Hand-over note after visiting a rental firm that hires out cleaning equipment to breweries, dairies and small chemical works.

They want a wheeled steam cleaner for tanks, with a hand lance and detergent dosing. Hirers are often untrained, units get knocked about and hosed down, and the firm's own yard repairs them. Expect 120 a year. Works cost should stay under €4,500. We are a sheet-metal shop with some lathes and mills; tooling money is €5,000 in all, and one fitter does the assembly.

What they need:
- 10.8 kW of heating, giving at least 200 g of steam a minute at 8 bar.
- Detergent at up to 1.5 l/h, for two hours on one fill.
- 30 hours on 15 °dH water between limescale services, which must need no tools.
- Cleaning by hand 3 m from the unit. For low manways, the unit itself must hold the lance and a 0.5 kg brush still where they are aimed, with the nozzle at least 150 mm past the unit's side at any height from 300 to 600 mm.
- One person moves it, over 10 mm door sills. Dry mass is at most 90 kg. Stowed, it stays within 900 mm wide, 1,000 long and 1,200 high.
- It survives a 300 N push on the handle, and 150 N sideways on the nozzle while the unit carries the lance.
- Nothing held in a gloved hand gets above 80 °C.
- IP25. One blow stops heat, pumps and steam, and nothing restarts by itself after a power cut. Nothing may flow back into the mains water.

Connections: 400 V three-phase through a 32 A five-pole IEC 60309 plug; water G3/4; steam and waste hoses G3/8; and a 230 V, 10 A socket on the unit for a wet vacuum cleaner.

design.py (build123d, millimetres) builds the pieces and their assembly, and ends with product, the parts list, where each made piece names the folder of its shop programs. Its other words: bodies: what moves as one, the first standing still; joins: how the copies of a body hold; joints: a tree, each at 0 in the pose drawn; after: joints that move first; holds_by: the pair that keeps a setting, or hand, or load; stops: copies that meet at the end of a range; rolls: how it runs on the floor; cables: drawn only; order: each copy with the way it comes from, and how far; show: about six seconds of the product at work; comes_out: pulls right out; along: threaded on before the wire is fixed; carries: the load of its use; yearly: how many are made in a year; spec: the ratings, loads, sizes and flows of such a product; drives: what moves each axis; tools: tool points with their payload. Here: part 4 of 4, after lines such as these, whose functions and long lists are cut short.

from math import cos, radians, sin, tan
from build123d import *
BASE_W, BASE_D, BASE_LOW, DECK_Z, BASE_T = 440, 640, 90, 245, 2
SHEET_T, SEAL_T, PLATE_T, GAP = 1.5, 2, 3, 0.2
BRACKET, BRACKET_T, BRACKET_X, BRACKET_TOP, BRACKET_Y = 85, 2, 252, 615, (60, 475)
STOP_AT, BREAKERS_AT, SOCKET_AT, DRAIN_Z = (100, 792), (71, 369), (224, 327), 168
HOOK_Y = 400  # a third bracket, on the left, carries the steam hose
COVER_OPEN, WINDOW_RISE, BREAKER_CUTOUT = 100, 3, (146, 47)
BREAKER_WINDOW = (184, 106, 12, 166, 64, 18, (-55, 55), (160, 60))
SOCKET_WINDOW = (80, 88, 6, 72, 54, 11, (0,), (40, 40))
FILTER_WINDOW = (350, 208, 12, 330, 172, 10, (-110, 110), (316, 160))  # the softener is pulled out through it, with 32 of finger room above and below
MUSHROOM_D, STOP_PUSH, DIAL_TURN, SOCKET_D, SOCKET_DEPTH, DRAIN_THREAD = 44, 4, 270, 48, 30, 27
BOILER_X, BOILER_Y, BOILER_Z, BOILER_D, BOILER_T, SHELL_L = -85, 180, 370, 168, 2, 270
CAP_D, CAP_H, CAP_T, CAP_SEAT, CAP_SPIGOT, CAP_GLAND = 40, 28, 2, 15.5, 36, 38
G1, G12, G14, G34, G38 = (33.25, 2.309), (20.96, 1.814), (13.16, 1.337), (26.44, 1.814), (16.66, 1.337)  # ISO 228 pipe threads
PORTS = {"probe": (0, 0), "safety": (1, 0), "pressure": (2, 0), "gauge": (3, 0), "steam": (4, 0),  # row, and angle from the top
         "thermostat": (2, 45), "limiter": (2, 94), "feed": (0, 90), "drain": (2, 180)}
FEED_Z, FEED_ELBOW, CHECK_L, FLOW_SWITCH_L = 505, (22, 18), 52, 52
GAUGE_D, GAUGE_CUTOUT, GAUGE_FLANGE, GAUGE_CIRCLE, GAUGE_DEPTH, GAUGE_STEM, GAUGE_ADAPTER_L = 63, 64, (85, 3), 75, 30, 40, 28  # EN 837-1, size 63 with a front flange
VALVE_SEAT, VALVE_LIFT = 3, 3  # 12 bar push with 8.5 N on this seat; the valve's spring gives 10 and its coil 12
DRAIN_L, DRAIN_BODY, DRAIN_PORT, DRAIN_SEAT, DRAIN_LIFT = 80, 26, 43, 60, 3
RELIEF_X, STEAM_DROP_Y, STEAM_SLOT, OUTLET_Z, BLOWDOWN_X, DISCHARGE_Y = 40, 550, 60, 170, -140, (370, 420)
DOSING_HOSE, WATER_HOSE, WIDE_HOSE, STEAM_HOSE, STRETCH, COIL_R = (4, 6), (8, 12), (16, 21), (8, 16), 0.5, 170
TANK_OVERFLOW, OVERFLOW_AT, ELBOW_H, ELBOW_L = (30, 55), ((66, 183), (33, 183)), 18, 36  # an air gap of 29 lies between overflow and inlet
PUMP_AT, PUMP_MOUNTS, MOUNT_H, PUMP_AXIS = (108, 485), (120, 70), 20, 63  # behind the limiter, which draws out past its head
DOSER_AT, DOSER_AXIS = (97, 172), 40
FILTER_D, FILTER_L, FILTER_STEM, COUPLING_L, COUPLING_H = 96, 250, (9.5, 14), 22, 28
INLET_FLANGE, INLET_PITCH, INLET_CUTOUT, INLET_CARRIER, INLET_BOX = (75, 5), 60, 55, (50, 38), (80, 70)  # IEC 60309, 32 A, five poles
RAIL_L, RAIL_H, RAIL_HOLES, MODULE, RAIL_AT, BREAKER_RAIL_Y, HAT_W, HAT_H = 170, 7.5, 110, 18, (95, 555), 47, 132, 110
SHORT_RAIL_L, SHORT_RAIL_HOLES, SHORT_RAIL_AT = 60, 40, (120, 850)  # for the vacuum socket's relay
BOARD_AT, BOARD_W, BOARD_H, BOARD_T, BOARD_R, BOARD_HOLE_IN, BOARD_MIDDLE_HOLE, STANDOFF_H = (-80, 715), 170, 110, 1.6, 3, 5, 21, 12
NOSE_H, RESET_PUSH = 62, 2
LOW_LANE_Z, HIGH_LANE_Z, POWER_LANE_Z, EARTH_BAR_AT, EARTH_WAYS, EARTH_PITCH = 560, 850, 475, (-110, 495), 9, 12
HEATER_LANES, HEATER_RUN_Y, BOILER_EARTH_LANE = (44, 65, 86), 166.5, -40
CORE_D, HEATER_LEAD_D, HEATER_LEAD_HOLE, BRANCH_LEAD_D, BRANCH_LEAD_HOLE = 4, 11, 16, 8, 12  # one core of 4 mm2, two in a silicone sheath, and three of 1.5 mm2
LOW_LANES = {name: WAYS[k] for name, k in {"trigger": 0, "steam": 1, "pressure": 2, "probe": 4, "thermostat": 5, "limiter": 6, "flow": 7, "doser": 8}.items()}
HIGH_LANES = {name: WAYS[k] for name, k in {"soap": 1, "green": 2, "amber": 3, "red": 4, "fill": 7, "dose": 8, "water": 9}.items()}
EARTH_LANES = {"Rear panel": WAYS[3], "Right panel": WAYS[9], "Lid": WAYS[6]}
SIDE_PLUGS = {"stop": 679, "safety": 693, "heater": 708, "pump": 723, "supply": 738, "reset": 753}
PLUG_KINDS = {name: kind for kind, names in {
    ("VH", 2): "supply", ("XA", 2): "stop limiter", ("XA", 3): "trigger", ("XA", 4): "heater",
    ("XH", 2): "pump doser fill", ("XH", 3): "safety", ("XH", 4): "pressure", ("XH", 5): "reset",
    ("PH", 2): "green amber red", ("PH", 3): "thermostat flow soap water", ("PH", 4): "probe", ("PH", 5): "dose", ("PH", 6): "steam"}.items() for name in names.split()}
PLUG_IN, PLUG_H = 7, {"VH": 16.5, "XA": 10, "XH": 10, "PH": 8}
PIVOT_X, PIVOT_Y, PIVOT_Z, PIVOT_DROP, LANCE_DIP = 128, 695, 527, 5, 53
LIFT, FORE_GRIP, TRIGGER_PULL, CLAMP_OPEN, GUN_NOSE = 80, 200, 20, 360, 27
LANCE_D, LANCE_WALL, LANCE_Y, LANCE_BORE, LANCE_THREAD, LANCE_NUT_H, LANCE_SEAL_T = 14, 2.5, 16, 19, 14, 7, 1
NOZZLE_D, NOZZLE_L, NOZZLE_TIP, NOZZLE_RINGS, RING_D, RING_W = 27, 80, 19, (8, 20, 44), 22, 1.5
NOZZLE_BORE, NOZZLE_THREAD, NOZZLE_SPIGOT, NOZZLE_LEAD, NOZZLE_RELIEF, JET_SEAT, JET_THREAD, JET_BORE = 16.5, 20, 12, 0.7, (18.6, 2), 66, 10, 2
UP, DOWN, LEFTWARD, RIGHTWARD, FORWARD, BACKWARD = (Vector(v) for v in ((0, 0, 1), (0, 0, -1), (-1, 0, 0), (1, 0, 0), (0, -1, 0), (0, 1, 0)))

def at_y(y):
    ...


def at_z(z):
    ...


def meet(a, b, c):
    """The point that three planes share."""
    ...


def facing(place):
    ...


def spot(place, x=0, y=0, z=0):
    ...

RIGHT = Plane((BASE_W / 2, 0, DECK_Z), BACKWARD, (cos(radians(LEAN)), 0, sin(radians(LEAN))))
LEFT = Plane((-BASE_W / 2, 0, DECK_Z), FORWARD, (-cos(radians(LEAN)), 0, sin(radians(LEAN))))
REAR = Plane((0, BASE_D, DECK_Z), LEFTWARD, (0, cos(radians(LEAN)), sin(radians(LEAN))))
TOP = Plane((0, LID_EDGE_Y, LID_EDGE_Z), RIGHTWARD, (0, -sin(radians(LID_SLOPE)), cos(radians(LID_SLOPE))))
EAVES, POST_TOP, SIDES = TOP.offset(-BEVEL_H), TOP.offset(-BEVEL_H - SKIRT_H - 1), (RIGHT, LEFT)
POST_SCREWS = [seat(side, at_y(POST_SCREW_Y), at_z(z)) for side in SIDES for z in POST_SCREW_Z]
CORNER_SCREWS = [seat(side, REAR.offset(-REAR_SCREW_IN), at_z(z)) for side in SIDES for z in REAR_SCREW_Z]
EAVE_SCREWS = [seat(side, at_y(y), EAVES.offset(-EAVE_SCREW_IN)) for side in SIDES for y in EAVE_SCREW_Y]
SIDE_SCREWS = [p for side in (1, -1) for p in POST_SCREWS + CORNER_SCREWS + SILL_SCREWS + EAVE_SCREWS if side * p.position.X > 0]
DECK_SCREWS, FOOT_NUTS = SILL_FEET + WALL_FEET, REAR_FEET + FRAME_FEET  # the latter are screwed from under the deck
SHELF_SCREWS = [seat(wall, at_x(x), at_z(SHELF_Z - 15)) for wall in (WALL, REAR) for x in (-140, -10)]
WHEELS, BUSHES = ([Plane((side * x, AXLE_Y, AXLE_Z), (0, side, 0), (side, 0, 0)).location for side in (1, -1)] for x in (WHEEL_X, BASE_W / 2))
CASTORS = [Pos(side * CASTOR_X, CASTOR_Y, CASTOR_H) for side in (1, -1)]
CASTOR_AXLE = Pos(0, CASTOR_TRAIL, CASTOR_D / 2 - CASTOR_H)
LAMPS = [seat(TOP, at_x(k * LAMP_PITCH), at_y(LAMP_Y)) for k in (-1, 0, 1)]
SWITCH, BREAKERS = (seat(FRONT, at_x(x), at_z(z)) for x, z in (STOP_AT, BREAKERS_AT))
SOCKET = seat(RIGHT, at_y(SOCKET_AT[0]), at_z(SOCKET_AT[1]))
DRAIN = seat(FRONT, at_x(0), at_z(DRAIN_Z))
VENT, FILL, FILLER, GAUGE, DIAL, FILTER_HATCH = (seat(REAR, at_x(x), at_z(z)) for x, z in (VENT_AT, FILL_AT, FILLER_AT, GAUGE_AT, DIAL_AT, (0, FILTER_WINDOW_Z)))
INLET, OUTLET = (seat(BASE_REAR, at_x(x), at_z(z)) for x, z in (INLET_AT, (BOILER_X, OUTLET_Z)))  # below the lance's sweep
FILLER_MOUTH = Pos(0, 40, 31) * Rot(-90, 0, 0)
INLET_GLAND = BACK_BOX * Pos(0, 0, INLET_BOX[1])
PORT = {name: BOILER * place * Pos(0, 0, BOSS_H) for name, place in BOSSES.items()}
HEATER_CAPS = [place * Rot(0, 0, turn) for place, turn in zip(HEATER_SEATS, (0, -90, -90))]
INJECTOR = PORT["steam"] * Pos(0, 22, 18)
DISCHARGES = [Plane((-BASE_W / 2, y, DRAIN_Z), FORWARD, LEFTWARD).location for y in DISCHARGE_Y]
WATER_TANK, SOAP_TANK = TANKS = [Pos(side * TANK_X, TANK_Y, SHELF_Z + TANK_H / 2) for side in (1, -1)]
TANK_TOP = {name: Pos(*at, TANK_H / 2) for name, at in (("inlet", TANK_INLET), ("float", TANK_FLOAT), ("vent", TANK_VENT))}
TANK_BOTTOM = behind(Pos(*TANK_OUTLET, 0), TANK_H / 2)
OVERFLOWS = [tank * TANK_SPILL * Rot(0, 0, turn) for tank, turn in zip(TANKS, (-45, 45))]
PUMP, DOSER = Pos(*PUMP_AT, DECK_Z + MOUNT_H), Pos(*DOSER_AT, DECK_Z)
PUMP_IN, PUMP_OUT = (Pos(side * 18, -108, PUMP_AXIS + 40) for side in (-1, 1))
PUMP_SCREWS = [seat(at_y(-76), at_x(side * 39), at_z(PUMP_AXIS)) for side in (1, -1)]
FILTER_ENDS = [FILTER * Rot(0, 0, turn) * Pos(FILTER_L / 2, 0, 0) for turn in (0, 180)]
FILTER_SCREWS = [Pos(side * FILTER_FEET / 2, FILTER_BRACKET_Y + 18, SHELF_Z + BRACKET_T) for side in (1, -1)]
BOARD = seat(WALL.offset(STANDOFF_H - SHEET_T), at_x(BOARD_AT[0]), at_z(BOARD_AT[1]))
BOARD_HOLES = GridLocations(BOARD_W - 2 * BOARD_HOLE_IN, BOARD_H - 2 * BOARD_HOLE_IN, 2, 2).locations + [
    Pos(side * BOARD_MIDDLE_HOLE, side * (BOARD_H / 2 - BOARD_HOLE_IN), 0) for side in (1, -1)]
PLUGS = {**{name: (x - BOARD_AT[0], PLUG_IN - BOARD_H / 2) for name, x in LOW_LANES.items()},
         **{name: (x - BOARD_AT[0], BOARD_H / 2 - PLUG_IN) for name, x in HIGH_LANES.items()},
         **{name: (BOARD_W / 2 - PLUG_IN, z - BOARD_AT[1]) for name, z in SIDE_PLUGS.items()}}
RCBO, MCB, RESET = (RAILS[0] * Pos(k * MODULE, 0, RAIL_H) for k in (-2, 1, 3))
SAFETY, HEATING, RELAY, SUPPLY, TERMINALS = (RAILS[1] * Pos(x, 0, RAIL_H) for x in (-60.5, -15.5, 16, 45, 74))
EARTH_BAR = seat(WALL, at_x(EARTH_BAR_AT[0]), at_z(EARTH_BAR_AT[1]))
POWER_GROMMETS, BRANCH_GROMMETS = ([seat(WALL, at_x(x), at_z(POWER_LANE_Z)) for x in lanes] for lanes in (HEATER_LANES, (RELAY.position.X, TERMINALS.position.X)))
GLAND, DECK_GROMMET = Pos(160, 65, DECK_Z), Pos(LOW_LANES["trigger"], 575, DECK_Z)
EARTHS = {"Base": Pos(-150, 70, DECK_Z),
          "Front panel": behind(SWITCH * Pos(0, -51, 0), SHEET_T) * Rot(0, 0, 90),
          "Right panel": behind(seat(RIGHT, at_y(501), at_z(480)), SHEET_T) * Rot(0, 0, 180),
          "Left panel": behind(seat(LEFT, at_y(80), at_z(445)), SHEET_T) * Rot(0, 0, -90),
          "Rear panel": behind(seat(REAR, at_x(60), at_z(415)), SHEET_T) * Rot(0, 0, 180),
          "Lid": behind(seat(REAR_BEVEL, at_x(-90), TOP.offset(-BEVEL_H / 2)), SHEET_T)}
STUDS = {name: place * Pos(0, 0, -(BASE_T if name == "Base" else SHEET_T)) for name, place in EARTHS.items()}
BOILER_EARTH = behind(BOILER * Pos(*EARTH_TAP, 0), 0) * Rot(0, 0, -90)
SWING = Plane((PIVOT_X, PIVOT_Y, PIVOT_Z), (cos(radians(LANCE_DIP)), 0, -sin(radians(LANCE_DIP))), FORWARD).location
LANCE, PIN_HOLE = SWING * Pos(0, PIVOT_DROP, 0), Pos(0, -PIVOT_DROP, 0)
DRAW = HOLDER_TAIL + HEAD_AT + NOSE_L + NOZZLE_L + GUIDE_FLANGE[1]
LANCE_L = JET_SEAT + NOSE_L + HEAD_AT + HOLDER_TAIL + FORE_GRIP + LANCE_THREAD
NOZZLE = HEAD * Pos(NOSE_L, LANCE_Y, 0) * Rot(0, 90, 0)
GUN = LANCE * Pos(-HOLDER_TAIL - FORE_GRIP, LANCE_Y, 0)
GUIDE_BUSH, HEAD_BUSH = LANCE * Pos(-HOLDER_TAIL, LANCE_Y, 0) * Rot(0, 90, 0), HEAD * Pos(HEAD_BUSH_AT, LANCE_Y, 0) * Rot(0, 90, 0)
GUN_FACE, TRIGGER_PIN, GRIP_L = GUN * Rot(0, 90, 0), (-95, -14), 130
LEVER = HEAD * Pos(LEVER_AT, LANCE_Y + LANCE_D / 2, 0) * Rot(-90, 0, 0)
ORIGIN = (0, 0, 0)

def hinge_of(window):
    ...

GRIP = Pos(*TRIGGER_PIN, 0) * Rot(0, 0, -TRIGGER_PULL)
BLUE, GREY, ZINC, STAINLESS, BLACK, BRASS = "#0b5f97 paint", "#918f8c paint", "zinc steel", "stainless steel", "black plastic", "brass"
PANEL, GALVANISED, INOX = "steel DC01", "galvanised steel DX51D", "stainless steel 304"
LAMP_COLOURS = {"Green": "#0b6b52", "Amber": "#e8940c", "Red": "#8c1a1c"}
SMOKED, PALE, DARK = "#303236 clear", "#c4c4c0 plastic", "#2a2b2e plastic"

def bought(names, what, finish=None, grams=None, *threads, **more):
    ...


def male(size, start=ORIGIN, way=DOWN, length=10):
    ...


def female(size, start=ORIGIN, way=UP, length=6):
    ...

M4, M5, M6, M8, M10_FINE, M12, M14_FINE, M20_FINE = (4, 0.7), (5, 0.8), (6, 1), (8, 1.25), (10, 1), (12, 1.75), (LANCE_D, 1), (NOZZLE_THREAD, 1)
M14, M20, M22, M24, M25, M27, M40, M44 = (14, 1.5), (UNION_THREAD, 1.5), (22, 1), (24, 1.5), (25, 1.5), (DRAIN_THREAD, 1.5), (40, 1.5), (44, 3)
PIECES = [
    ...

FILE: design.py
    bought("Steam valve", "steam solenoid valve G1/4, 3 mm seat, normally shut, 24 V 8 W, 12 bar", BRASS, 290, male(G14), female(G14, (0, 22, 18), FORWARD, 11), material="brass CW617N"),
    bought("Valve plunger", "steam solenoid valve G1/4, 3 mm seat, normally shut, 24 V 8 W, 12 bar", STAINLESS, 20, material="stainless steel 430"),
    bought("Injector", "detergent injection tee G1/4 x 10 with check valve", BRASS, 80, male(G14, ORIGIN, FORWARD), material="brass CW617N"),
    bought("Steam outlet", "bulkhead steam coupling G3/8 x 10 with two contacts", STAINLESS, 140, male(M24, ORIGIN, DOWN, 14), female(G38, (0, 0, 22), DOWN, 13), material=INOX),
    bought("Outlet nut", "bulkhead nut M24 x 1.5", STAINLESS, 15, female(M24)),
    bought("Drain", "bulkhead blow-down valve for a 6 mm key, 10 x G1/4, 16 bar", "#3a3a3a paint", 260, male(M27, ORIGIN, DOWN, 22), female(G12, (0, 0, 9), DOWN, 14),
           female(M14, (0, 0, DRAIN_LIFT - 10), DOWN, 19 + DRAIN_LIFT), female(G14, (-DRAIN_BODY / 2, 0, -DRAIN_PORT), RIGHTWARD, 10), material=INOX),
    bought("Drain spindle", "bulkhead blow-down valve for a 6 mm key, 10 x G1/4, 16 bar", STAINLESS, 30, male(M14, (0, 0, -10), DOWN, 18), material=INOX),
    bought("Drain plug", "knurled dust cap G1/2", "#e2e2de paint", 50, male(G12, (0, 0, 9), DOWN, 11), material=INOX),
    bought("Relief union", "bulkhead compression union 10", BRASS, 85, male(M20, ORIGIN, DOWN, 14), material="brass CW617N"),
    bought("Discharge elbow", "bulkhead elbow 10 x G3/8", BRASS, 160, male(M20, ORIGIN, DOWN, 14), female(G38, (0, -40, 20), BACKWARD, 13), material="brass CW617N"),
    bought("Union nut", "bulkhead nut M20 x 1.5", BRASS, 9, female(M20)),
    bought("Drain nut", "bulkhead nut M27 x 1.5", STAINLESS, 15, female(M27)),
    bought("Pressure gauge", "panel pressure gauge 63 with front flange, G1/4 at the back, 0 to 16 bar", STAINLESS, 190, male(G14, (0, 0, -GAUGE_STEM), DOWN, 11)),
    bought("Fill valve", "water solenoid valve G3/4 with strainer and 2 l/min regulator, 24 V 6 W", PALE, 130, male(G34, (0, 0, -SHEET_T), UP, 26)),
    bought("Fill valve nut", "back nut G3/4", BRASS, 14, female(G34)),
    bought("Detergent filler", "upturned panel filler with screw cap, for a hose of 16 bore", BLACK, 70, male(M40, ORIGIN, DOWN, 14), male(M44, FILLER_MOUTH.position, FORWARD, 14)),
    bought("Filler cap", "upturned panel filler with screw cap, for a hose of 16 bore", BLACK, 10, female(M44, ORIGIN, DOWN, 10)),
    bought("Filler nut", "back nut M40 x 1.5", BLACK, 6, female(M40)),
    bought("Limescale filter", "in-line ion-exchange cartridge 1.6 l with colour indicator and 3/8 inch stems", "#3f7fc4 plastic", 1500),
    bought("Filter coupling", "elbow quick coupling with shut-off, for a 3/8 inch stem and a hose of 8 bore", PALE, 12, material="acetal (POM)"),
    bought("Filter clip", "spring clip for a 96 cartridge", STAINLESS, 55, material="stainless spring steel 301", flexible=True),
    bought("Float switch", "float switch 24 V for full and empty, in an EPDM sleeve", PALE, 35), bought("Tank vent", "tank breather in an EPDM sleeve", BLACK, 8),
    bought("Hose tail", "connector for a hose of 8 bore, in an EPDM sleeve", BLACK, 8), bought("Suction elbow", "elbow for a tube of 4 bore, in an EPDM sleeve", BLACK, 8),
    bought("Wide elbow", "elbow for a hose of 16 bore, in an EPDM sleeve", BLACK, 16),
    bought("Tank strap", "lashing strap 25", "#e07818 fabric", 25, material="fabric"),
    bought("Rubber mount", "rubber mount 20 x 20 with two M6 studs", "black plastic", 18,
           male(M6, ORIGIN, DOWN, 9), male(M6, (0, 0, MOUNT_H), UP, 14)),
    bought("Pump motor", "vane feed pump 100 l/h with bypass at 14 bar, motor 230 V 150 W and thermal cut-out", "#4a5058 paint", 2500,
           *(female(M5, spot(p, z=-6), BACKWARD, 12) for p in PUMP_SCREWS)),
    bought("Pump rotor", "vane feed pump 100 l/h with bypass at 14 bar, motor 230 V 150 W and thermal cut-out", "steel", 800),
    bought("Pump head", "vane feed pump 100 l/h with bypass at 14 bar, motor 230 V 150 W and thermal cut-out", BRASS, 900, female(G14, PUMP_OUT.position, DOWN, 12)),
    bought("Flow switch", "flow switch G1/4, 24 V, 25 bar", BRASS, 110, male(G14), female(G14, (0, 0, FLOW_SWITCH_L), DOWN, 12)),
    bought("Dosing pump", "diaphragm dosing pump 1.5 l/h 12 bar with gear motor 24 V 5 W", PALE, 230),
    bought("Dosing rotor", "diaphragm dosing pump 1.5 l/h 12 bar with gear motor 24 V 5 W", "#d9822b plastic", 15),
    bought("Clamping lever", "adjustable clamping lever M8 x 20 with brass tip", "#161616 plastic", 60, male(M8, (0, 0, 1), UP, 19)),
    bought("Grip circlip", "circlip DIN 471 14 x 1, stainless", STAINLESS, 0.7, material="stainless spring steel 301", flexible=True),
    bought("Lance nut", "thin nut ISO 8675 M14 x 1", STAINLESS, 8, female(M14_FINE, length=LANCE_NUT_H), material=INOX),
    bought("Lance seal", "copper sealing ring 9 x 12.8 x 1", "copper", 0.6, material="copper"),
    bought("Grip felt", "water-repellent aerogel felt sleeve, 14 bore and 5 thick, with silicone adhesive for 250 C", "#d8d8d0 fabric", 10, material="felt"),
    bought("Jet", "steam jet M10 x 1, 2 mm", STAINLESS, 12, male(M10_FINE, ORIGIN, DOWN, JET_THREAD), material=INOX),
    bought("Gun", "steam gun with sprung trigger switch 24 V, 12 bar", "#1d1d1d plastic", 420, female(M14_FINE, ORIGIN, LEFTWARD, LANCE_THREAD + LANCE_SEAL_T)),
    bought("Trigger", "steam gun with sprung trigger switch 24 V, 12 bar", "#c01c20 plastic", 15),
]


def copies(name, last=1, first=1):
    return [f"{name}-{k}" for k in range(first, last + 1)]


def joined(names, to, how):
    return [[name, to, how] for name in names]


def xyz(vector):
    return [round(v, 4) for v in vector]


def hinge(name, place, axis, on="frame", **more):
    return {"name": name, "type": "hinge", "on": on, "moves": name, "at": xyz(place.position), "axis": xyz(axis), **more}


def put(names, way=None, travel=40):
    names = names.split(", ") if isinstance(names, str) else names
    return {"put": names, **({"from": xyz(way), "travel": travel} if way else {})}


def led(names, *moves):
    return {"put": names, "path": [xyz(move) for move in moves]}


def fit(name, places, travel=25, first=1, inside=False):
    """One step for the copies that come in along each direction."""
    ways = {}
    for k, place in enumerate(places, first):
        ways.setdefault(tuple(xyz(facing(place) * (-1 if inside else 1))), []).append(f"{name}-{k}")
    return [put(names, Vector(way), travel) for way, names in ways.items()]


def group(name, *steps):
    return {"group": name, "steps": list(steps)}


def wound(names):
    return {"put": names, "in_place": "wound"}


def lead(d, finish, *points):
    """A cable or hose through the corners of its way, with bends of a little over three diameters."""
    points = [Vector(p) for p in points]
    ways = [(b - a).normalized() for a, b in zip(points, points[1:])]
    through = [(points[0], ways[0])]
    for corner, a, b in zip(points[1:], ways, ways[1:]):
        back = 3.2 * d * tan(radians(a.get_angle(b)) / 2)
        through += [(corner - a * back, a), (corner + b * back, b)]
    through.append((points[-1], ways[-1]))
    return {"d": d, "finish": finish, "through": [["frame", xyz(p), xyz(way)] for p, way in through]}


def plug(name):
    return spot(BOARD, *PLUGS[name], BOARD_T + PLUG_H[PLUG_KINDS[name][0]])


def signal(name, *points):
    """A 24 V lead from its plug on the board, through its cable entry, and on through these corners."""
    start, z = plug(name), LOW_LANE_Z if name in LOW_LANES else HIGH_LANE_Z
    return lead(4, "grey rubber", start, (start.X, BAY_Y, start.Z), (start.X, BAY_Y, z), (start.X, Vector(points[0]).Y, z), *points)


def coil(name, end, y=None):
    """A 24 V lead from its plug on the board to the switchgear."""
    start, y = plug(name), y or BAY_Y
    return lead(4, "grey rubber", start, (start.X, y, start.Z), (end.X, y, start.Z), (end.X, y, end.Z))


def over(point, x=None, y=None, z=None):
    return Vector(*(old if new is None else new for old, new in zip(point, (x, y, z))))


def earth_way(way):
    return spot(EARTH_BAR, (way - (EARTH_WAYS - 1) / 2) * EARTH_PITCH, 0, 10.5)


def earth(way, y, *points, to):
    """An earth wire from one way of the bar, out to y, and through these corners to a lug."""
    return lead(CORE_D, EARTH_WIRE, earth_way(way), over(earth_way(way), y=y), *points, *((spot(to, 32, 0, 2.4), spot(to, 17, 0, 2.4)) if to else ()))


def overflow(elbow, at):
    """A hose that falls all the way from a tank's overflow to the open underside of the base."""
    start, way = spot(elbow, 0, ELBOW_L, ELBOW_H), Plane(elbow).y_dir
    return lead(WIDE_HOSE[1], CLEAR_HOSE, start, over(start + way * ((at[0] - start.X) / way.X), y=at[1]), (*at, DRAIN_Z))


def hose_turn(turns):
    """A point of the steam hose's coil, that many turns from its lowest one, and the hose's way there."""
    angle, r = radians(360 * turns), STEAM_HOSE[1] / 2
    middle = BRACKET_TOP + r - (COIL_R ** 2 - (BRACKET / 2) ** 2) ** 0.5
    point = meet(LEFT.offset(r + 2 + (2 * r + 0.5) * turns), at_y(HOOK_Y + BRACKET / 2 - COIL_R * sin(angle)), at_z(middle - COIL_R * cos(angle)))
    return ["frame", xyz(point), xyz(FORWARD * cos(angle) + LEFT.y_dir * sin(angle))]


BAY_Y, SUPPLY_LEAD_Y, POWER_Y = 90, 88, 25
ALONG, ACROSS = Plane(LANCE).x_dir, Plane(LANCE).y_dir
RAIL_TOP, RAIL_LOW, BREAKER_TOP, BREAKER_LOW = (z + side * 43 for z in (RAIL_AT[1], BREAKERS_AT[1]) for side in (1, -1))
tip = {name: spot(PORT[name], z=z) for name, z in (("probe", 38), ("thermostat", 38), ("limiter", 38))}
tank_top = lambda tank, name, z: spot(tank * TANK_TOP[name], z=z)
doser_in, doser_out, doser_lead = spot(DOSER, 0, 10, DOSER_AXIS + 35), spot(DOSER, 0, -10, DOSER_AXIS + 35), spot(DOSER, 58, 0, DOSER_AXIS + 18)
flow_lead, pump_in = spot(PUMP * PUMP_OUT, 16, 0, 40), spot(PUMP * PUMP_IN, z=18)
pump_lead, injector_in = over(spot(PUMP, z=PUMP_AXIS + 76), x=RELAY.position.X), spot(INJECTOR, 0, 21, 28)
fill_lead, fill_out, socket_lead, stop_lead = spot(FILL, 0, 40, -35), spot(FILL, 34, 0, -22), spot(SOCKET, z=-SOCKET_DEPTH), spot(SWITCH, z=-44)
filter_in, filter_out = (spot(end, COUPLING_L - 5, 0, COUPLING_H) for end in FILTER_ENDS)
water_in, soap_in, elbow_out = tank_top(WATER_TANK, "inlet", 26), spot(SOAP_TANK * TANK_TOP["inlet"], 0, ELBOW_L, ELBOW_H), spot(SOAP_TANK * TANK_BOTTOM, 0, 22, 20)
water_float, soap_float, trigger_lead = tank_top(WATER_TANK, "float", 14), tank_top(SOAP_TANK, "float", 14), spot(OUTLET, 10, 0, -26)
heater_in = [spot(cap, 0, -CAP_GLAND, CAP_SEAT + CAP_H / 2) for cap in HEATER_CAPS]
heater_ways = ((heater_in[0], over(heater_in[0], z=POWER_LANE_Z), (-20, HEATER_RUN_Y, POWER_LANE_Z)),
               *((start, over(start, x=x, y=HEATER_RUN_Y)) for start, x in zip((heater_in[2], heater_in[1]), HEATER_LANES[1:])))
EARTH_WIRE, MAINS, BLUE_HOSE, CLEAR_HOSE = "#9bb52a rubber", "black rubber", "#3f7fc4 rubber", "#d8d8d0 rubber"

# Supply
# 400 V: inlet in its back box, two glands, C32 RCBO (the main switch), safety contactor, heater contactor, three 3.6 kW heaters in delta. Every core that the C32
# alone protects is 4 mm2, and so is every earth wire; each heater has its own two-core silicone lead, which carries 9 A.
# Each phase carries 15.6 A, and one up to 13 A more. The earth core goes from the gland to the bar, and each panel has its own wire from there.
# 230 V, 13 A: RCBO, C13 breaker, terminal block; from there the 24 V supply, and by their relays the side socket (10 A) and the feed pump (1.1 A); 1.5 mm2.
# 24 V, 2.5 A: supply to the board, which draws 1.3 A. Each lead below is named as its plug is.
# Safety chain, in copper alone: 24 V, stop (the emergency stop), limiter, the pressure switch's upper contact, then reset, which safety (the contactor's
# coil and auxiliary contact) latches. It feeds both contactors, both pumps, both valves and the socket's relay, whose coil lies parallel to the safety
# contactor's, so none starts by itself after a stop or a power cut.
# The steam valve and the dosing pump take their 24 V through trigger (the outlet's contacts, the hose and the gun's switch) as well.
# Board outputs, by MOSFET with a freewheel diode: heater (contactor), pump (relay), doser, steam and fill (valves), green, amber and red (lamps).
# Board inputs: probe (boiler level), pressure, thermostat, flow, water (full and empty), soap (empty), trigger, dose (the dial, from off to 1.5 l/h).
# The fill valve shuts at full, or with a fault if it has been open for 4 minutes; the tank fills in 3.
# Leads near the boiler are silicone. Their plugs, the ties along the wall, shelf and deck, and the hose clips aren't drawn
CABLES = [
    lead(16, MAINS, spot(INLET, z=-INLET_CARRIER[1]), spot(INLET_GLAND, z=60), over(GLAND.position, y=400, z=175), over(GLAND.position, z=175), spot(GLAND, z=22)),
    lead(10, MAINS, spot(GLAND, 2.5, 0, 22), spot(GLAND, 2.5, 0, 59), (45, POWER_Y, 289), (45, POWER_Y, BREAKER_LOW)),
    lead(10, MAINS, (22, POWER_Y, BREAKER_TOP), (22, POWER_Y, 435), (22, 65, 490), (22, 65, RAIL_LOW)),
    lead(10, MAINS, (20, 62, RAIL_TOP), (20, 62, RAIL_TOP + 36), (94, 62, RAIL_TOP + 36), (94, 62, RAIL_TOP)),
    *(lead(HEATER_LEAD_D, "#8c3a24 rubber", *way, (x, HEATER_RUN_Y, POWER_LANE_Z), (x, 70, POWER_LANE_Z), (HEATING.position.X + 15 * k, 70, RAIL_LOW))
      for k, x, way in zip((-1, 0, 1), HEATER_LANES, heater_ways)),
    lead(2 * CORE_D, MAINS, (44, POWER_Y, BREAKER_TOP), (44, POWER_Y, BREAKER_TOP + 28), (98, POWER_Y, BREAKER_TOP + 28), (98, POWER_Y, BREAKER_TOP)),
    lead(6, MAINS, (89, POWER_Y, BREAKER_LOW), (89, POWER_Y, 305), (89, 88, 305), (169, 88, 305), (169, 88, RAIL_LOW)),
    lead(4, MAINS, (169, 110, RAIL_TOP), (169, 110, RAIL_TOP + 15), (135, 110, RAIL_TOP + 15), (135, 110, RAIL_TOP)),
    lead(4, MAINS, (169, 102, RAIL_TOP), (169, 102, RAIL_TOP + 28), (111, 102, RAIL_TOP + 28), (111, 102, RAIL_TOP)),
    # The socket's phase, to its relay and back, and the relay's coil
    lead(6, MAINS, (169, 94, RAIL_TOP), (169, 94, 780), (124, 94, 780), (124, 94, SHORT_RAIL_AT[1] - 43)),
    lead(4, "grey rubber", (46, 106, RAIL_TOP), (46, 106, 780), (115, 106, 780), (115, 106, SHORT_RAIL_AT[1] - 43)),
    lead(BRANCH_LEAD_D, MAINS, over(RELAY.position, y=100, z=RAIL_LOW), over(RELAY.position, y=100, z=POWER_LANE_Z), over(pump_lead, z=POWER_LANE_Z), pump_lead),
    lead(BRANCH_LEAD_D, MAINS, over(TERMINALS.position, y=102, z=RAIL_LOW), over(TERMINALS.position, y=102, z=POWER_LANE_Z), over(socket_lead, x=TERMINALS.position.X, z=POWER_LANE_Z),
         over(socket_lead, x=150, z=410), over(socket_lead, x=150), socket_lead),
    *(coil(name, over(place.position, z=RAIL_TOP)) for name, place in (("safety", SAFETY), ("heater", HEATING), ("pump", RELAY))),
    coil("supply", over(SUPPLY.position, z=RAIL_TOP), SUPPLY_LEAD_Y),
    coil("reset", over(RESET.position, z=BREAKER_TOP), 12),
    lead(4, "grey rubber", plug("stop"), over(plug("stop"), y=70), over(stop_lead, y=70, z=SIDE_PLUGS["stop"]), over(stop_lead, y=70), stop_lead),
    signal("probe", tip["probe"]),
    signal("pressure", spot(PORT["pressure"], -18, 0, 78)),
    signal("steam", spot(PORT["steam"], -28, 0, 78)),
    *(signal(name, (x, y, LOW_LANE_Z), over(tip[name], x=x, z=LOW_LANE_Z), over(tip[name], x=x, z=tip[name].Z + x - tip[name].X), tip[name])
      for name, x, y in (("thermostat", 40, 245), ("limiter", 72, 232))),
    signal("flow", (160, 215, LOW_LANE_Z), over(flow_lead, x=160, z=LOW_LANE_Z), over(flow_lead, x=160), flow_lead),
    signal("doser", over(doser_lead, y=150, z=LOW_LANE_Z), over(doser_lead, z=500), doser_lead),
    signal("trigger", over(DECK_GROMMET.position, z=OUTLET_Z), over(trigger_lead, x=LOW_LANES["trigger"]), trigger_lead),
    signal("soap", soap_float),
    signal("water", over(water_float, z=HIGH_LANE_Z), water_float),
    signal("fill", (HIGH_LANES["fill"], 205, 878), over(fill_lead, y=290, z=878), fill_lead),
    signal("dose", spot(DIAL, z=-140), spot(DIAL, z=-30)),
    *(signal(name, (HIGH_LANES[name], y, 930), over(spot(lamp, z=-95), y=y, z=930), over(spot(lamp, z=-95), z=930), spot(lamp, z=-36))
      for name, lamp, y in zip(("green", "amber", "red"), LAMPS, (190, 175, 160))),
    earth(0, 80, (-200, 80, EARTH_BAR_AT[1]), to=EARTHS["Left panel"]),
    earth(1, 62, (-160, 62, 540), (-160, 62, HIGH_LANE_Z), *((EARTH_LANES["Lid"], y, HIGH_LANE_Z) for y in (62, 148)), (EARTH_LANES["Lid"], 148, 890), (-135, 148, 925),
          (-135, 540, 1020), to=EARTHS["Lid"]),
    earth(2, 68, (-134, 68, 440), (-100, 70, 330), (-100, 70, DECK_Z + 2.4), to=EARTHS["Base"]),
    lead(CORE_D, EARTH_WIRE, spot(GLAND, -5.5, 0, 22), spot(GLAND, -5.5, 0, 41), (-60, 80, 281), over(earth_way(3), y=80, z=440), over(earth_way(3), y=80), earth_way(3)),
    earth(4, 10, (-110, 10, 690), (70, 10, 690), to=EARTHS["Front panel"]),
    earth(5, 104, *((EARTH_LANES["Rear panel"], y, z) for y, z in ((104, LOW_LANE_Z), (148, LOW_LANE_Z), (148, 532))), (175, 148, 532), (175, 560, 532), (170, 590, 415),
          to=EARTHS["Rear panel"]),
    earth(6, 90, (118, 90, 499), (145, 112, 492), (178, 112, 492), (178, 112, RAIL_LOW), to=None),
    earth(7, 102, *((BOILER_EARTH_LANE, y, POWER_LANE_Z) for y in (102, 149)), (BOILER_EARTH_LANE - 10, 149, 445), (BOILER_X, 160, 455), to=BOILER_EARTH),
    earth(8, 106, *((EARTH_LANES["Right panel"], y, z) for y, z in ((106, LOW_LANE_Z), (142, LOW_LANE_Z), (142, 520))), (182, 142, 520), (182, 400, 520), to=EARTHS["Right panel"]),
    # Water: fill valve, softener, tank, feed pump, and on by the feed pipe. The softener's hoses have the slack to come out of the window with it, and are uncoupled there.
    # Detergent: filler, tank, dosing pump, and by PTFE tube to the injector. Both tanks overflow under the base.
    lead(WATER_HOSE[1], BLUE_HOSE, fill_out, over(fill_out, x=60), *(over(fill_out, x, y) for x, y in ((60, 470), (filter_in.X, 470), (filter_in.X, 535))), over(filter_in, z=770), filter_in),
    lead(WATER_HOSE[1], BLUE_HOSE, filter_out, over(filter_out, z=880), over(filter_out, y=320, z=895), over(water_in, z=895), water_in),
    lead(WATER_HOSE[1], BLUE_HOSE, spot(WATER_TANK * TANK_BOTTOM, z=26), pump_in),
    lead(WIDE_HOSE[1], CLEAR_HOSE, spot(FILLER, z=-36), spot(FILLER, z=-70), over(soap_in, y=430), soap_in),
    lead(DOSING_HOSE[1], CLEAR_HOSE, elbow_out, over(elbow_out, y=215), over(doser_in, y=215, z=elbow_out.Z), over(doser_in, z=540), doser_in),
    lead(DOSING_HOSE[1], CLEAR_HOSE, doser_out, over(doser_out, z=580), (125, 200, 580), over(injector_in, x=125, z=580), over(injector_in, z=580), injector_in),
    *(overflow(elbow, at) for elbow, at in zip(OVERFLOWS, OVERFLOW_AT)),
    # The steam hose, 4 m with the trigger's two cores, is coiled on the left bracket; the drawn lance is carried to the tank on it
    {"d": STEAM_HOSE[1], "finish": "black rubber", "through": [
        ["frame", xyz(spot(OUTLET, z=22)), xyz(BACKWARD)], ["frame", [-160, 745, 185], xyz(LEFTWARD)], ["frame", [-235, 660, 225], [0, -0.9, 0.4]],
        *(hose_turn(k / 8) for k in range(23)), ["frame", [-285, 700, 350], xyz(BACKWARD)], ["frame", [-350, 770, 470], xyz(UP)],
        ["lance", xyz(spot(GUN * GRIP, -24, -16 - GRIP_L)), xyz(Plane(GUN * GRIP).y_dir)]]},
]

# The sheet that each gasket is stuck to, and its spacers
GASKETS = {"Side seal-1": "Right panel-1", "Side seal-2": "Left panel-1", "Lid seal-1": "Front panel-1", "Front seal-1": "Front frame-1", "Hatch seal-1": "Heater hatch-1",
           "Wall seal-1": "Splash wall-1"}
SPACERS = {"Side seal-1": copies("Seal spacer", 15), "Side seal-2": copies("Seal spacer", 30, 16), "Lid seal-1": copies("Seal spacer", 33, 31),
           "Front seal-1": copies("Seal spacer", 36, 34) + copies("Front spacer", 5), "Hatch seal-1": copies("Seal spacer", 40, 37)}

WALL_GROMMETS = ["Grommet-1", *copies("Power grommet", len(POWER_GROMMETS)), *copies("Branch grommet", len(BRANCH_GROMMETS))]

# Pipe threads and jets go in with steam-proof thread sealant; the nozzle and the axle, set, stop, bush and holder screws with thread lock.
# The lance is tightened on to its copper ring in the gun, and locked by its nut.
ORDER = [
    put("Base-1"), put(copies("Deck nut", len(DECK_SCREWS)) + copies("Mount nut", 4) + copies("Doser nut", 2) + ["Earth stud-1"], DOWN, 170),
    *fit("Axle bush", BUSHES),
    group("bridge", put("Castor bridge-1"), put(copies("Castor nut", 8), UP)), put("@bridge", DOWN), put("Relief union-1", UP), put("Union nut-1", DOWN, 170),
    group("boiler", put("Boiler shell-1"), put("Boiler dome-1", BACKWARD), put("Heater plate-1", FORWARD), *fit("Boiler boss", PORT.values()),
          *(step for k in (1, 2) for step in (
              group(f"saddle {k}", put(f"Boiler saddle-{k}"), put(copies("Saddle nut", 2 * k, 2 * k - 1), UP)), put(f"@saddle {k}", DOWN, 60))),
          wound(["Boiler jacket-1"]), wound(copies("Jacket band", 2)),
          put(copies("Heater gasket", 3), FORWARD), put(copies("Heater", 3), FORWARD, 280), put(copies("Heater cap", 3), FORWARD), put(copies("Cap screw", 3), FORWARD),
          put("Earth lug-7", FORWARD), put("Boiler earth screw-1", FORWARD),
          put("Level probe-1, Safety valve-1, Pressure switch-1, Gauge union-1", UP, 120), put("Steam valve-1, Valve plunger-1", UP), put("Injector-1", BACKWARD, 120),
          *(put(f"{name}-1", facing(PORT[name.lower()]), 100) for name in ("Thermostat", "Limiter")), put("Drain union-1", DOWN),
          put("Feed elbow-1", RIGHTWARD), put("Check valve-1", UP),
          put("Steam pipe-1", BACKWARD, 80), put("Relief pipe-1", RIGHTWARD, 100)),
    put("Outlet nut-1", FORWARD, 30), put("@boiler", UP, 160), put(copies("Boiler bolt", 4), DOWN, 170),
    put("Steam outlet-1", BACKWARD, 50),
    put("Drain nut-1", BACKWARD, 30), put("Drain pipe-1", DOWN, 170), put("Drain-1, Drain spindle-1", FORWARD, 90), put("Drain plug-1", FORWARD),
    put("Drain union-2", LEFTWARD), led(["Blowdown pipe-1"], LEFTWARD * 14, DOWN * 170), put("Discharge pipe-1", DOWN, 170),
    put(copies("Union nut", 3, 2), DOWN, 110), put(copies("Discharge elbow", 2), LEFTWARD),
    put("Axle-1", RIGHTWARD, 520), put(copies("Set screw", 2), DOWN),
    *(step for k, side in enumerate((RIGHTWARD, LEFTWARD), 1) for step in (
        group(f"wheel {k}", put(f"Wheel centre-{k}, Tyre-{k}"), put(f"Inner ring-{2 * k - 1}, Outer ring-{2 * k - 1}", -side), put(f"Bearing spacer-{k}", side),
              put(f"Inner ring-{2 * k}, Outer ring-{2 * k}", side)),
        put(f"@wheel {k}", side, 60), put(f"Axle washer-{k}", side), put(f"Axle screw-{k}", side), put(f"Hub cap-{k}", side),
        put(f"Castor plate-{k}, Castor fork-{k}, Castor wheel-{k}", DOWN))),
    put(copies("Castor bolt", 8), DOWN, 110),
    put(copies("Rubber mount", 4), UP), group("pump", put("Pump motor-1, Pump rotor-1, Pump head-1"), put(copies("Pump screw", 2), FORWARD, 70)),
    put("@pump", UP), put(copies("Lock nut", 4), UP), put("Flow switch-1", UP), put("Feed union-1", UP), put("Feed pipe-1, Gauge pipe-1", UP, 160),
    put("Dosing pump-1, Dosing rotor-1", UP), put(copies("Unit screw", 2), UP), put(["Deck grommet-1", *copies("Overflow grommet", 2)], UP),
    *(step for k, side in enumerate(SIDES, 1) for step in (
        group(f"sill {k}", put(f"Sill-{k}"), put(copies("Sill nut", 5 * k, 5 * k - 4), -side.z_dir)), put(f"@sill {k}", UP))),
    put(copies("Deck screw", 6), UP),
    group("wall", put("Splash wall-1"), put(copies("Wall nut", 18) + copies("Standoff", len(BOARD_HOLES)), BACKWARD),
          put(["Wall seal-1", *WALL_GROMMETS, "Low cable entry-1", "High cable entry-1"], FORWARD), put(copies("Entry screw", 4), FORWARD),
          group("bracket", put("Breaker bracket-1"), put(copies("Bracket nut", 2), BACKWARD, 90)), put("@bracket", FORWARD), put([*copies("Rail", 2), "Short rail-1"], FORWARD),
          put(copies("Rail screw", 10), FORWARD), *(put(names, FORWARD, 100) for names in (
              "Main breaker-1, Main toggle-1", "Control breaker-1, Control toggle-1", "Reset switch-1, Reset collar-1, Reset button-1",
              "Contactor-1", "Contactor-2", "Pump relay-1", "Socket relay-1", "Power supply-1", "Terminal block-1")),
          put("Control board-1, Earth bar-1", FORWARD), put(copies("Board screw", len(BOARD_HOLES)) + copies("Earth bar screw", 2), FORWARD)),
    led(["@wall"], FORWARD * 25, UP * 40, FORWARD * 150), put(copies("Deck screw", 9, 7), UP), put("Earth lug-1", UP), put("Earth nut-1", UP),
    put("Cable gland-1", UP), put("Gland nut-1", DOWN, 170),
    group("hatch", put("Heater hatch-1"), put("Hatch seal-1", BACKWARD), put(SPACERS["Hatch seal-1"], BACKWARD)),
    led(["@hatch"], FORWARD * 30, LEFTWARD * 25, FORWARD * 110), put(copies("Hatch screw", 4), FORWARD, 140),
    group("shelf", put("Shelf-1"), *fit("Shelf nut", SHELF_SCREWS + FILTER_SCREWS, inside=True),
          group("clips", put("Filter bracket-1"), put(copies("Clip nut", 2), FORWARD), put(copies("Filter clip", 2), BACKWARD), put(copies("Clip screw", 2), BACKWARD, 110)),
          put("@clips", UP), put(copies("Shelf screw", 6, 5), UP), put(copies("Shelf grommet", 2) + copies("Tank", 2), UP),
          group("softener", put("Limescale filter-1"), put("Filter coupling-1", RIGHTWARD), put("Filter coupling-2", LEFTWARD)), put("@softener", BACKWARD, 100),
          wound(copies("Tank strap", 4)), put(copies("Float switch", 2) + copies("Tank vent", 2) + ["Hose tail-1", "Wide elbow-3"], UP, 160),
          *fit("Wide elbow", OVERFLOWS), put("Hose tail-2, Suction elbow-1", DOWN)),
    put("@shelf", BACKWARD, 520), put(copies("Shelf screw", 2), FORWARD),
    group("rear", put("Rear panel-1"), put("Vent hood-1", REAR.z_dir),
          group("upper rail", put("Handle rail-1"), put(copies("Handle nut", 4), -REAR.z_dir)), put("@upper rail", -REAR.z_dir),
          group("lower rail", put("Pivot rail-1"), put(copies("Rear nut", 4), -REAR.z_dir)), put("@lower rail", -REAR.z_dir),
          *fit("Corner nut", CORNER_SCREWS, 12, inside=True), put(copies("Foot nut", 3), UP), put(copies("Gauge nut", 3), -REAR.z_dir),
          put("Earth stud-5", REAR.z_dir), put("Earth lug-5", -REAR.z_dir), put("Earth nut-5", -REAR.z_dir),
          *(put(names, REAR.z_dir) for names in ("Detergent filler-1, Filler cap-1", "Dosing dial-1, Dosing knob-1", "Filter frame-1, Filter cover-1")),
          put(["Filler nut-1", "Switch nut-2", "Fill valve-1", *copies("Fitting screw", 12, 9)], -REAR.z_dir), put("Fill valve nut-1", REAR.z_dir),
          group("handle", put("Handle-1"), put(copies("Handle foot", 2), -REAR.z_dir)), put("@handle", REAR.z_dir), put(copies("Rear screw", 4), REAR.z_dir, 130)),
    put("@rear", BACKWARD, 120), put(copies("Foot screw", 3), DOWN, 170), put(copies("Shelf screw", 4, 3), REAR.z_dir),
    group("gauge", put("Pressure gauge-1"), put("Gauge adapter-1", -REAR.z_dir)), put("@gauge", REAR.z_dir, 80), put(copies("Gauge screw", 3), REAR.z_dir),
    group("box", put("Back box-1"), put("Cable gland-2", FORWARD)), led(["@box"], FORWARD * 105, DOWN * 150),
    put("Power inlet-1", BACKWARD, 50), put(copies("Inlet screw", 4), BACKWARD, 100),
    group("front frame", put("Front frame-1"), *fit("Post nut", POST_SCREWS, inside=True), put(copies("Front nut", 5) + copies("Skirt nut", 3), BACKWARD),
          put(copies("Foot nut", 7, 4), UP)),
    put("@front frame", FORWARD, 60), put(copies("Foot screw", 7, 4), DOWN, 170),
    put("Front seal-1", FORWARD), put(SPACERS["Front seal-1"], FORWARD),
    group("front", put("Front panel-1"), put("Earth stud-2", FORWARD), put("Stop switch-1, Stop button-1", FORWARD, 70),
          put("Breaker frame-1, Breaker fascia-1, Breaker cover-1", FORWARD), put(copies("Fitting screw", 4) + ["Switch nut-1", "Earth lug-2"], BACKWARD, 50),
          put("Earth nut-2", BACKWARD), put("Lid seal-1", FORWARD), put(SPACERS["Lid seal-1"], FORWARD)),
    put("@front", FORWARD, 80), put(copies("Front screw", 5), FORWARD),

    group("lid", put("Lid-1"), *fit("Eave nut", EAVE_SCREWS, inside=True), put("Earth stud-6", -facing(EARTHS["Lid"])),
          *(put(f"{name} lamp-1, {name} lens-1", TOP.z_dir) for name in LAMP_COLOURS),
          put(copies("Lamp nut", 3), -TOP.z_dir, 70), *(put(name, facing(EARTHS["Lid"]), 90) for name in ("Earth lug-6", "Earth nut-6"))),
    put("@lid", UP, 100), put(copies("Skirt screw", 3), FORWARD),
    group("right", put("Right panel-1"), put("Earth stud-3", RIGHT.z_dir), put(copies("Hose bracket", 2), RIGHTWARD),
          put(copies("Buffer", 2), RIGHTWARD), put(copies("Buffer screw", 2), BACKWARD),
          put("Socket-1, Socket lid-1", RIGHT.z_dir), put(copies("Fitting screw", 8, 5) + ["Earth lug-3"], -RIGHT.z_dir), put("Earth nut-3", -RIGHT.z_dir),
          put("Side seal-1", -RIGHT.z_dir), put(SPACERS["Side seal-1"], -RIGHT.z_dir)),
    group("left", put("Left panel-1"), put("Earth stud-4", LEFT.z_dir), put("Hose bracket-3", LEFTWARD), put("Earth lug-4", -LEFT.z_dir), put("Earth nut-4", -LEFT.z_dir),
          put("Side seal-2", -LEFT.z_dir), put(SPACERS["Side seal-2"], -LEFT.z_dir)),
    put("@right", RIGHT.z_dir, 80), put("@left", LEFT.z_dir, 80), *fit("Panel screw", SIDE_SCREWS),
    group("pivot", put("Pivot bracket-1"), put("Pivot pin-1", FORWARD, 80)), put("@pivot", REAR.z_dir), put(copies("Rear screw", 8, 5), REAR.z_dir, 130),
    put("Friction washer-1", BACKWARD, 70),
    group("holder", put("Holder tube-1"), put("Holder guide-1", -ALONG, 90), put("Guide bush-1", -ALONG), put("Holder head-1", ALONG),
          put("Stop screw-1", FORWARD), put("Holder screw-1", BACKWARD), put("Head bush-1", ALONG, 110), put("Bush washer-1", ACROSS), put("Bush screw-1", ACROSS),
          put("Nozzle-1, Jet-2", ALONG)),
    put("@holder", BACKWARD, 70), *(put(name, BACKWARD) for name in ("Friction washer-2", "Thrust washer-1", *copies("Disc spring", 2), "Pivot nut-1")),
    group("lance", put("Lance pipe-1"), put("Lance nut-1", -ALONG), put("Lance seal-1", -ALONG), put("Gun-1, Trigger-1", -ALONG),
          *(put(name, ALONG, LANCE_L) for name in ("Grip felt-1", "Fore grip-1", "Grip nose-1", "Grip circlip-1")), put("Jet-1", ALONG)),
    put("@lance", -ALONG, DRAW), put("Clamping lever-1", ACROSS),
]

COVERS = (("breaker cover", BREAKERS, BREAKER_WINDOW, "Breaker cover-1", "Breaker frame-1"),
          ("socket lid", SOCKET, SOCKET_WINDOW, "Socket lid-1", "Socket-1"), ("filter cover", FILTER_HATCH, FILTER_WINDOW, "Filter cover-1", "Filter frame-1"))
DRAIN_OPEN = DRAIN_LIFT / M14[1] * 360
HANDS = ((1, "right"), (2, "left"))

product = {
    "name": "Wheeled steam unit for cleaning tanks",
    "yearly": 120,
    "pieces": {name: piece for some in PIECES for name, piece in some.items()},
    "bodies": {
        "frame": ["Base-1"],
        **{f"{hand} wheel": [f"Wheel centre-{k}", f"Tyre-{k}", f"Hub cap-{k}", *copies("Outer ring", 2 * k, 2 * k - 1)] for k, hand in HANDS},
        **{f"{hand} swivel": [f"Castor fork-{k}"] for k, hand in HANDS},
        **{f"{hand} castor": [f"Castor wheel-{k}"] for k, hand in HANDS},
        "lift": ["Holder tube-1", "Holder guide-1", "Holder head-1", "Guide bush-1", "Head bush-1", "Bush washer-1", "Bush screw-1", "Nozzle-1", "Jet-2", "Stop screw-1", "Holder screw-1"],
        "lance": ["Lance pipe-1", "Jet-1", "Lance seal-1", "Lance nut-1", "Grip felt-1", "Fore grip-1", "Grip nose-1", "Grip circlip-1", "Gun-1"],
        "clamp": ["Clamping lever-1"], "trigger": ["Trigger-1"], "stop": ["Stop button-1"], "reset": ["Reset button-1"], "dose": ["Dosing knob-1"],
        "drain": ["Drain spindle-1"], "filler cap": ["Filler cap-1"],
        **{name: [cover] for name, _, _, cover, _ in COVERS},
        "feed pump": ["Pump rotor-1"], "dosing pump": ["Dosing rotor-1"], "steam valve": ["Valve plunger-1"]},
    "joins": [
        # MIG on the base and brackets, TIG on the boiler
        *joined(copies("Axle bush", 2) + ["Castor bridge-1"], "Base-1", "weld"), *joined(copies("Hose bracket", 2), "Right panel-1", "weld"),
        *joined(copies("Handle foot", 2), "Handle-1", "weld"), ["Pivot pin-1", "Pivot bracket-1", "weld"], ["Hose bracket-3", "Left panel-1", "weld"],
        *joined(copies("Castor nut", 8), "Castor bridge-1", "weld"), *([f"Saddle nut-{k}", f"Boiler saddle-{(k + 1) // 2}", "weld"] for k in range(1, 5)),
        *joined(["Handle rail-1", "Pivot rail-1", "Vent hood-1"], "Rear panel-1", "weld"),
        *joined(["Boiler dome-1", "Heater plate-1", *copies("Boiler boss", len(PORTS)), *copies("Boiler saddle", 2)], "Boiler shell-1", "weld"),
        *joined(copies("Deck nut", len(DECK_SCREWS)) + copies("Mount nut", 4) + copies("Doser nut", 2), "Base-1", "press"),
        *joined(copies("Front nut", 5) + copies("Skirt nut", 3) + copies("Post nut", len(POST_SCREWS)) + copies("Foot nut", 7, 4), "Front frame-1", "press"),
        *joined(copies("Corner nut", len(CORNER_SCREWS)) + copies("Foot nut", 3) + copies("Gauge nut", 3), "Rear panel-1", "press"), ["Guide bush-1", "Holder guide-1", "press"],
        *joined(copies("Handle nut", 4), "Handle rail-1", "press"), *joined(copies("Rear nut", 4), "Pivot rail-1", "press"),
        *joined(copies("Sill nut", 5), "Sill-1", "press"), *joined(copies("Sill nut", 10, 6), "Sill-2", "press"), *joined(copies("Eave nut", len(EAVE_SCREWS)), "Lid-1", "press"),
        *joined(copies("Shelf nut", 6), "Shelf-1", "press"), *joined(copies("Clip nut", 2), "Filter bracket-1", "press"),
        *joined(copies("Wall nut", 18) + copies("Standoff", len(BOARD_HOLES)), "Splash wall-1", "press"),
        *joined(copies("Bracket nut", 2), "Breaker bracket-1", "press"), *([f"Earth stud-{k}", f"{name}-1", "press"] for k, name in enumerate(STUDS, 1)),
        *(join for k, _ in HANDS for join in joined(copies("Outer ring", 2 * k, 2 * k - 1), f"Wheel centre-{k}", "press")),
        *([f"Hub cap-{k}", f"Wheel centre-{k}", "snap"] for k, _ in HANDS),
        *([seal, sheet, "glue"] for seal, sheet in GASKETS.items()), *(join for seal, rings in SPACERS.items() for join in joined(rings, seal, "glue")),
        *joined(WALL_GROMMETS, "Splash wall-1", "snap"),
        *joined(["Deck grommet-1", *copies("Overflow grommet", 2)], "Base-1", "snap"), *joined(copies("Shelf grommet", 2), "Shelf-1", "snap"),
        *joined(["Main breaker-1", "Control breaker-1", "Reset switch-1"], "Rail-1", "snap"),
        *joined([*copies("Contactor", 2), "Pump relay-1", "Power supply-1", "Terminal block-1"], "Rail-2", "snap"), ["Socket relay-1", "Short rail-1", "snap"],
        *joined(copies("Jacket band", 2), "Boiler jacket-1", "tie"),
        *([f"Tank strap-{k}", other, "tie"] for k in range(1, 5) for other in (f"Tank-{(k + 1) // 2}", "Shelf-1")),
        *joined(copies("Filter clip", 2), "Limescale filter-1", "clamp"), *joined(copies("Filter coupling", 2), "Limescale filter-1", "snap"),
        ["Grip circlip-1", "Lance pipe-1", "snap"], ["Grip felt-1", "Lance pipe-1", "glue"],
        *joined(["Float switch-1", "Tank vent-1", "Wide elbow-1", *copies("Hose tail", 2)], "Tank-1", "snap"),
        *joined(["Float switch-2", "Tank vent-2", *copies("Wide elbow", 3, 2), "Suction elbow-1"], "Tank-2", "snap"),
        # Compression fittings, whose nuts squeeze a ferrule on to the pipe and can be undone
        *joined(["Injector-1", "Steam outlet-1"], "Steam pipe-1", "crimp"), *joined(["Drain union-1", "Drain-1"], "Drain pipe-1", "crimp"),
        *joined(["Safety valve-1", "Relief union-1"], "Relief pipe-1", "crimp"), *joined(["Relief union-1", "Discharge elbow-2"], "Discharge pipe-1", "crimp"),
        *joined(["Feed union-1", "Check valve-1"], "Feed pipe-1", "crimp"), *joined(["Gauge union-1", "Gauge adapter-1"], "Gauge pipe-1", "crimp"),
        *joined(["Drain union-2", "Discharge elbow-1"], "Blowdown pipe-1", "crimp")],
    "joints": [
        *(hinge(f"{hand} wheel", WHEELS[k - 1], LEFTWARD) for k, hand in HANDS),
        *(hinge(f"{hand} swivel", CASTORS[k - 1], UP) for k, hand in HANDS),
        *(hinge(f"{hand} castor", CASTORS[k - 1] * CASTOR_AXLE, LEFTWARD, f"{hand} swivel") for k, hand in HANDS),
        hinge("lift", SWING, FORWARD, range=[0, LIFT], holds_by=["Friction washer-1", "Holder tube-1"]),
        {**hinge("clamp", LEVER, ACROSS, "lift", range=[0, 13 * 360]), "type": "screw", "pitch": M8[1], "comes_out": True},
        # The lever clamps the parked lance. Unclamped, it is pulled up and out by hand; let go, it stays on its seat.
        {"name": "draw", "type": "slide", "on": "lift", "moves": "lance", "at": xyz(GUIDE_BUSH.position), "axis": xyz(-ALONG), "range": [0, DRAW],
         "comes_out": True, "after": {"clamp": CLAMP_OPEN}, "holds_by": "hand"},
        # The springs of trigger, buttons and valve, the stop's latch, the dial's friction and the covers' catches lie inside their bought units
        hinge("trigger", GUN * Pos(*TRIGGER_PIN, 0), BACKWARD, "lance", range=[0, TRIGGER_PULL], holds_by=["Trigger-1", "Gun-1"]),
        {**hinge("stop", SWITCH, BACKWARD, range=[0, STOP_PUSH], holds_by=["Stop button-1", "Stop switch-1"]), "type": "slide"},
        {"name": "reset", "type": "slide", "on": "frame", "moves": "reset", "at": xyz(spot(RESET, z=NOSE_H)), "axis": xyz(BACKWARD), "range": [0, RESET_PUSH],
         "holds_by": ["Reset button-1", "Reset switch-1"]},
        hinge("dose", DIAL, -REAR.z_dir, range=[0, DIAL_TURN], holds_by=["Dosing knob-1", "Dosing dial-1"]),
        {**hinge("drain", DRAIN, FORWARD, range=[0, DRAIN_OPEN]), "type": "screw", "pitch": M14[1]},
        {**hinge("filler cap", FILLER * FILLER_MOUTH, REAR.y_dir, range=[0, 4 * 360]), "type": "screw", "pitch": M44[1], "comes_out": True},
        *(hinge(name, place * hinge_of(window), -Plane(place).x_dir, range=[0, COVER_OPEN], holds_by="hand", **({"after": {"lift": LANCE_DIP}} if window is FILTER_WINDOW else {}))
          for name, place, window, _, _ in COVERS),
        hinge("feed pump", PUMP * Pos(0, 0, PUMP_AXIS), BACKWARD), hinge("dosing pump", DOSER * Pos(0, 0, DOSER_AXIS), RIGHTWARD),
        {"name": "steam valve", "type": "slide", "on": "frame", "moves": "steam valve", "at": xyz(PORT["steam"].position), "axis": xyz(UP), "range": [0, VALVE_LIFT]}],
    "stops": [
        *({"joint": "lift", "at": at, "between": ["Stop screw-1", "Pivot bracket-1"]} for at in (0, LIFT)),
        {"joint": "draw", "at": 0, "between": ["Grip nose-1", "Guide bush-1"]},
        *({"joint": "stop", "at": at, "between": ["Stop button-1", "Stop switch-1"]} for at in (0, STOP_PUSH)),
        *({"joint": "drain", "at": at, "between": ["Drain spindle-1", "Drain-1"]} for at in (0, DRAIN_OPEN)),
        *({"joint": "trigger", "at": at, "between": ["Trigger-1", "Gun-1"]} for at in (0, TRIGGER_PULL)),
        {"joint": "reset", "at": 0, "between": ["Reset button-1", "Reset collar-1"]}, {"joint": "reset", "at": RESET_PUSH, "between": ["Reset button-1", "Reset switch-1"]},
        *({"joint": "steam valve", "at": at, "between": ["Valve plunger-1", "Steam valve-1"]} for at in (0, VALVE_LIFT)),
        *({"joint": name, "at": at, "between": [cover, frame]} for name, _, _, cover, frame in COVERS for at in (0, COVER_OPEN))],
    "drives": [
        {"joint": "feed pump", "by": ["Pump motor-1", "Pump rotor-1"], "rated": 1.0, "peak": 2.0, "speed": 8400, "brake": False},
        {"joint": "dosing pump", "by": ["Dosing pump-1", "Dosing rotor-1"], "rated": 0.3, "peak": 0.6, "speed": 360, "brake": False},
        {"joint": "steam valve", "by": ["Steam valve-1", "Valve plunger-1"], "rated": 12, "peak": 15, "speed": 100, "brake": False}],
    "tools": [{"on": "Jet-1", "at": xyz(spot(NOZZLE, z=NOZZLE_L)), "payload_kg": 0.5}],  # a brush head
    # It is pushed by hand, pulled backward over sills, and parked by the castors' brakes.
    "rolls": {"along": [0, 1, 0], "wheels": [[f"{hand} {joint}", f"{tyre}-{k}"] for k, hand in HANDS for joint, tyre in (("wheel", "Tyre"), ("castor", "Castor wheel"))]},
    "cables": CABLES,
    "order": ORDER,
    "carries": [{"on": ["Shelf-1"], "newtons": 150}],
    "show": [
        {"move": {"roll": -300}, "seconds": 1},
        {"move": {"breaker cover": 95, "dose": DIAL_TURN / 2}, "seconds": 0.5}, {"move": {"reset": RESET_PUSH}, "seconds": 0.2},
        {"light": True, "move": {"reset": 0, "breaker cover": 0, "feed pump": 720}, "seconds": 0.5},
        {"move": {"lift": 30}, "seconds": 0.5}, {"move": {"trigger": TRIGGER_PULL, "steam valve": VALVE_LIFT}, "seconds": 0.3},
        {"move": {"lift": LIFT, "dosing pump": 180}, "seconds": 0.9}, {"move": {"lift": 25, "dosing pump": 360}, "seconds": 0.9},
        {"move": {"trigger": 0, "steam valve": 0, "clamp": CLAMP_OPEN}, "seconds": 0.5}, {"move": {"draw": DRAW}, "seconds": 1.1}],
    "spec": {"grams": 79000,
             "size": [None, None, 1060], "volts": 400, "watts": 11000, "ip": 25,  # proof against jets; the sheltered vents are 6 wide
             "hot": {**dict.fromkeys(copies("Heater", 3), 220), "Level probe-1": 175, **dict.fromkeys(["Steam pipe-1", "Steam outlet-1", "Lance pipe-1", "Jet-1"], 170)},
             "mates": [["Fill valve-1", "G3/4"], ["Drain-1", "G1/2"], ["Discharge elbow-1", "G3/8"], ["Steam outlet-1", "G3/8"]],
             "loads": [{"in": "Boiler shell-1", "bar": 10}, {"on": "Handle-1", "newtons": 300, "way": [0, -1, 0]},
                       {"on": "Nozzle-1", "newtons": 150, "way": [0, 1, 0]}],
             "flows": [{"of": "steam", "bar": 8, "in": xyz(spot(PORT["steam"], z=-20)), "out": xyz(spot(OUTLET, z=6)),
                        "open": {"steam valve": VALVE_LIFT}, "shut": {"steam valve": 0}, "bore": JET_BORE},
                       {"of": "water", "bar": 8, "in": xyz(spot(PORT["drain"], z=-20)), "out": xyz(spot(DISCHARGES[0], 0, -22, 20)),
                        "open": {"drain": DRAIN_OPEN}, "shut": {"drain": 0}, "bore": 4}]},
}
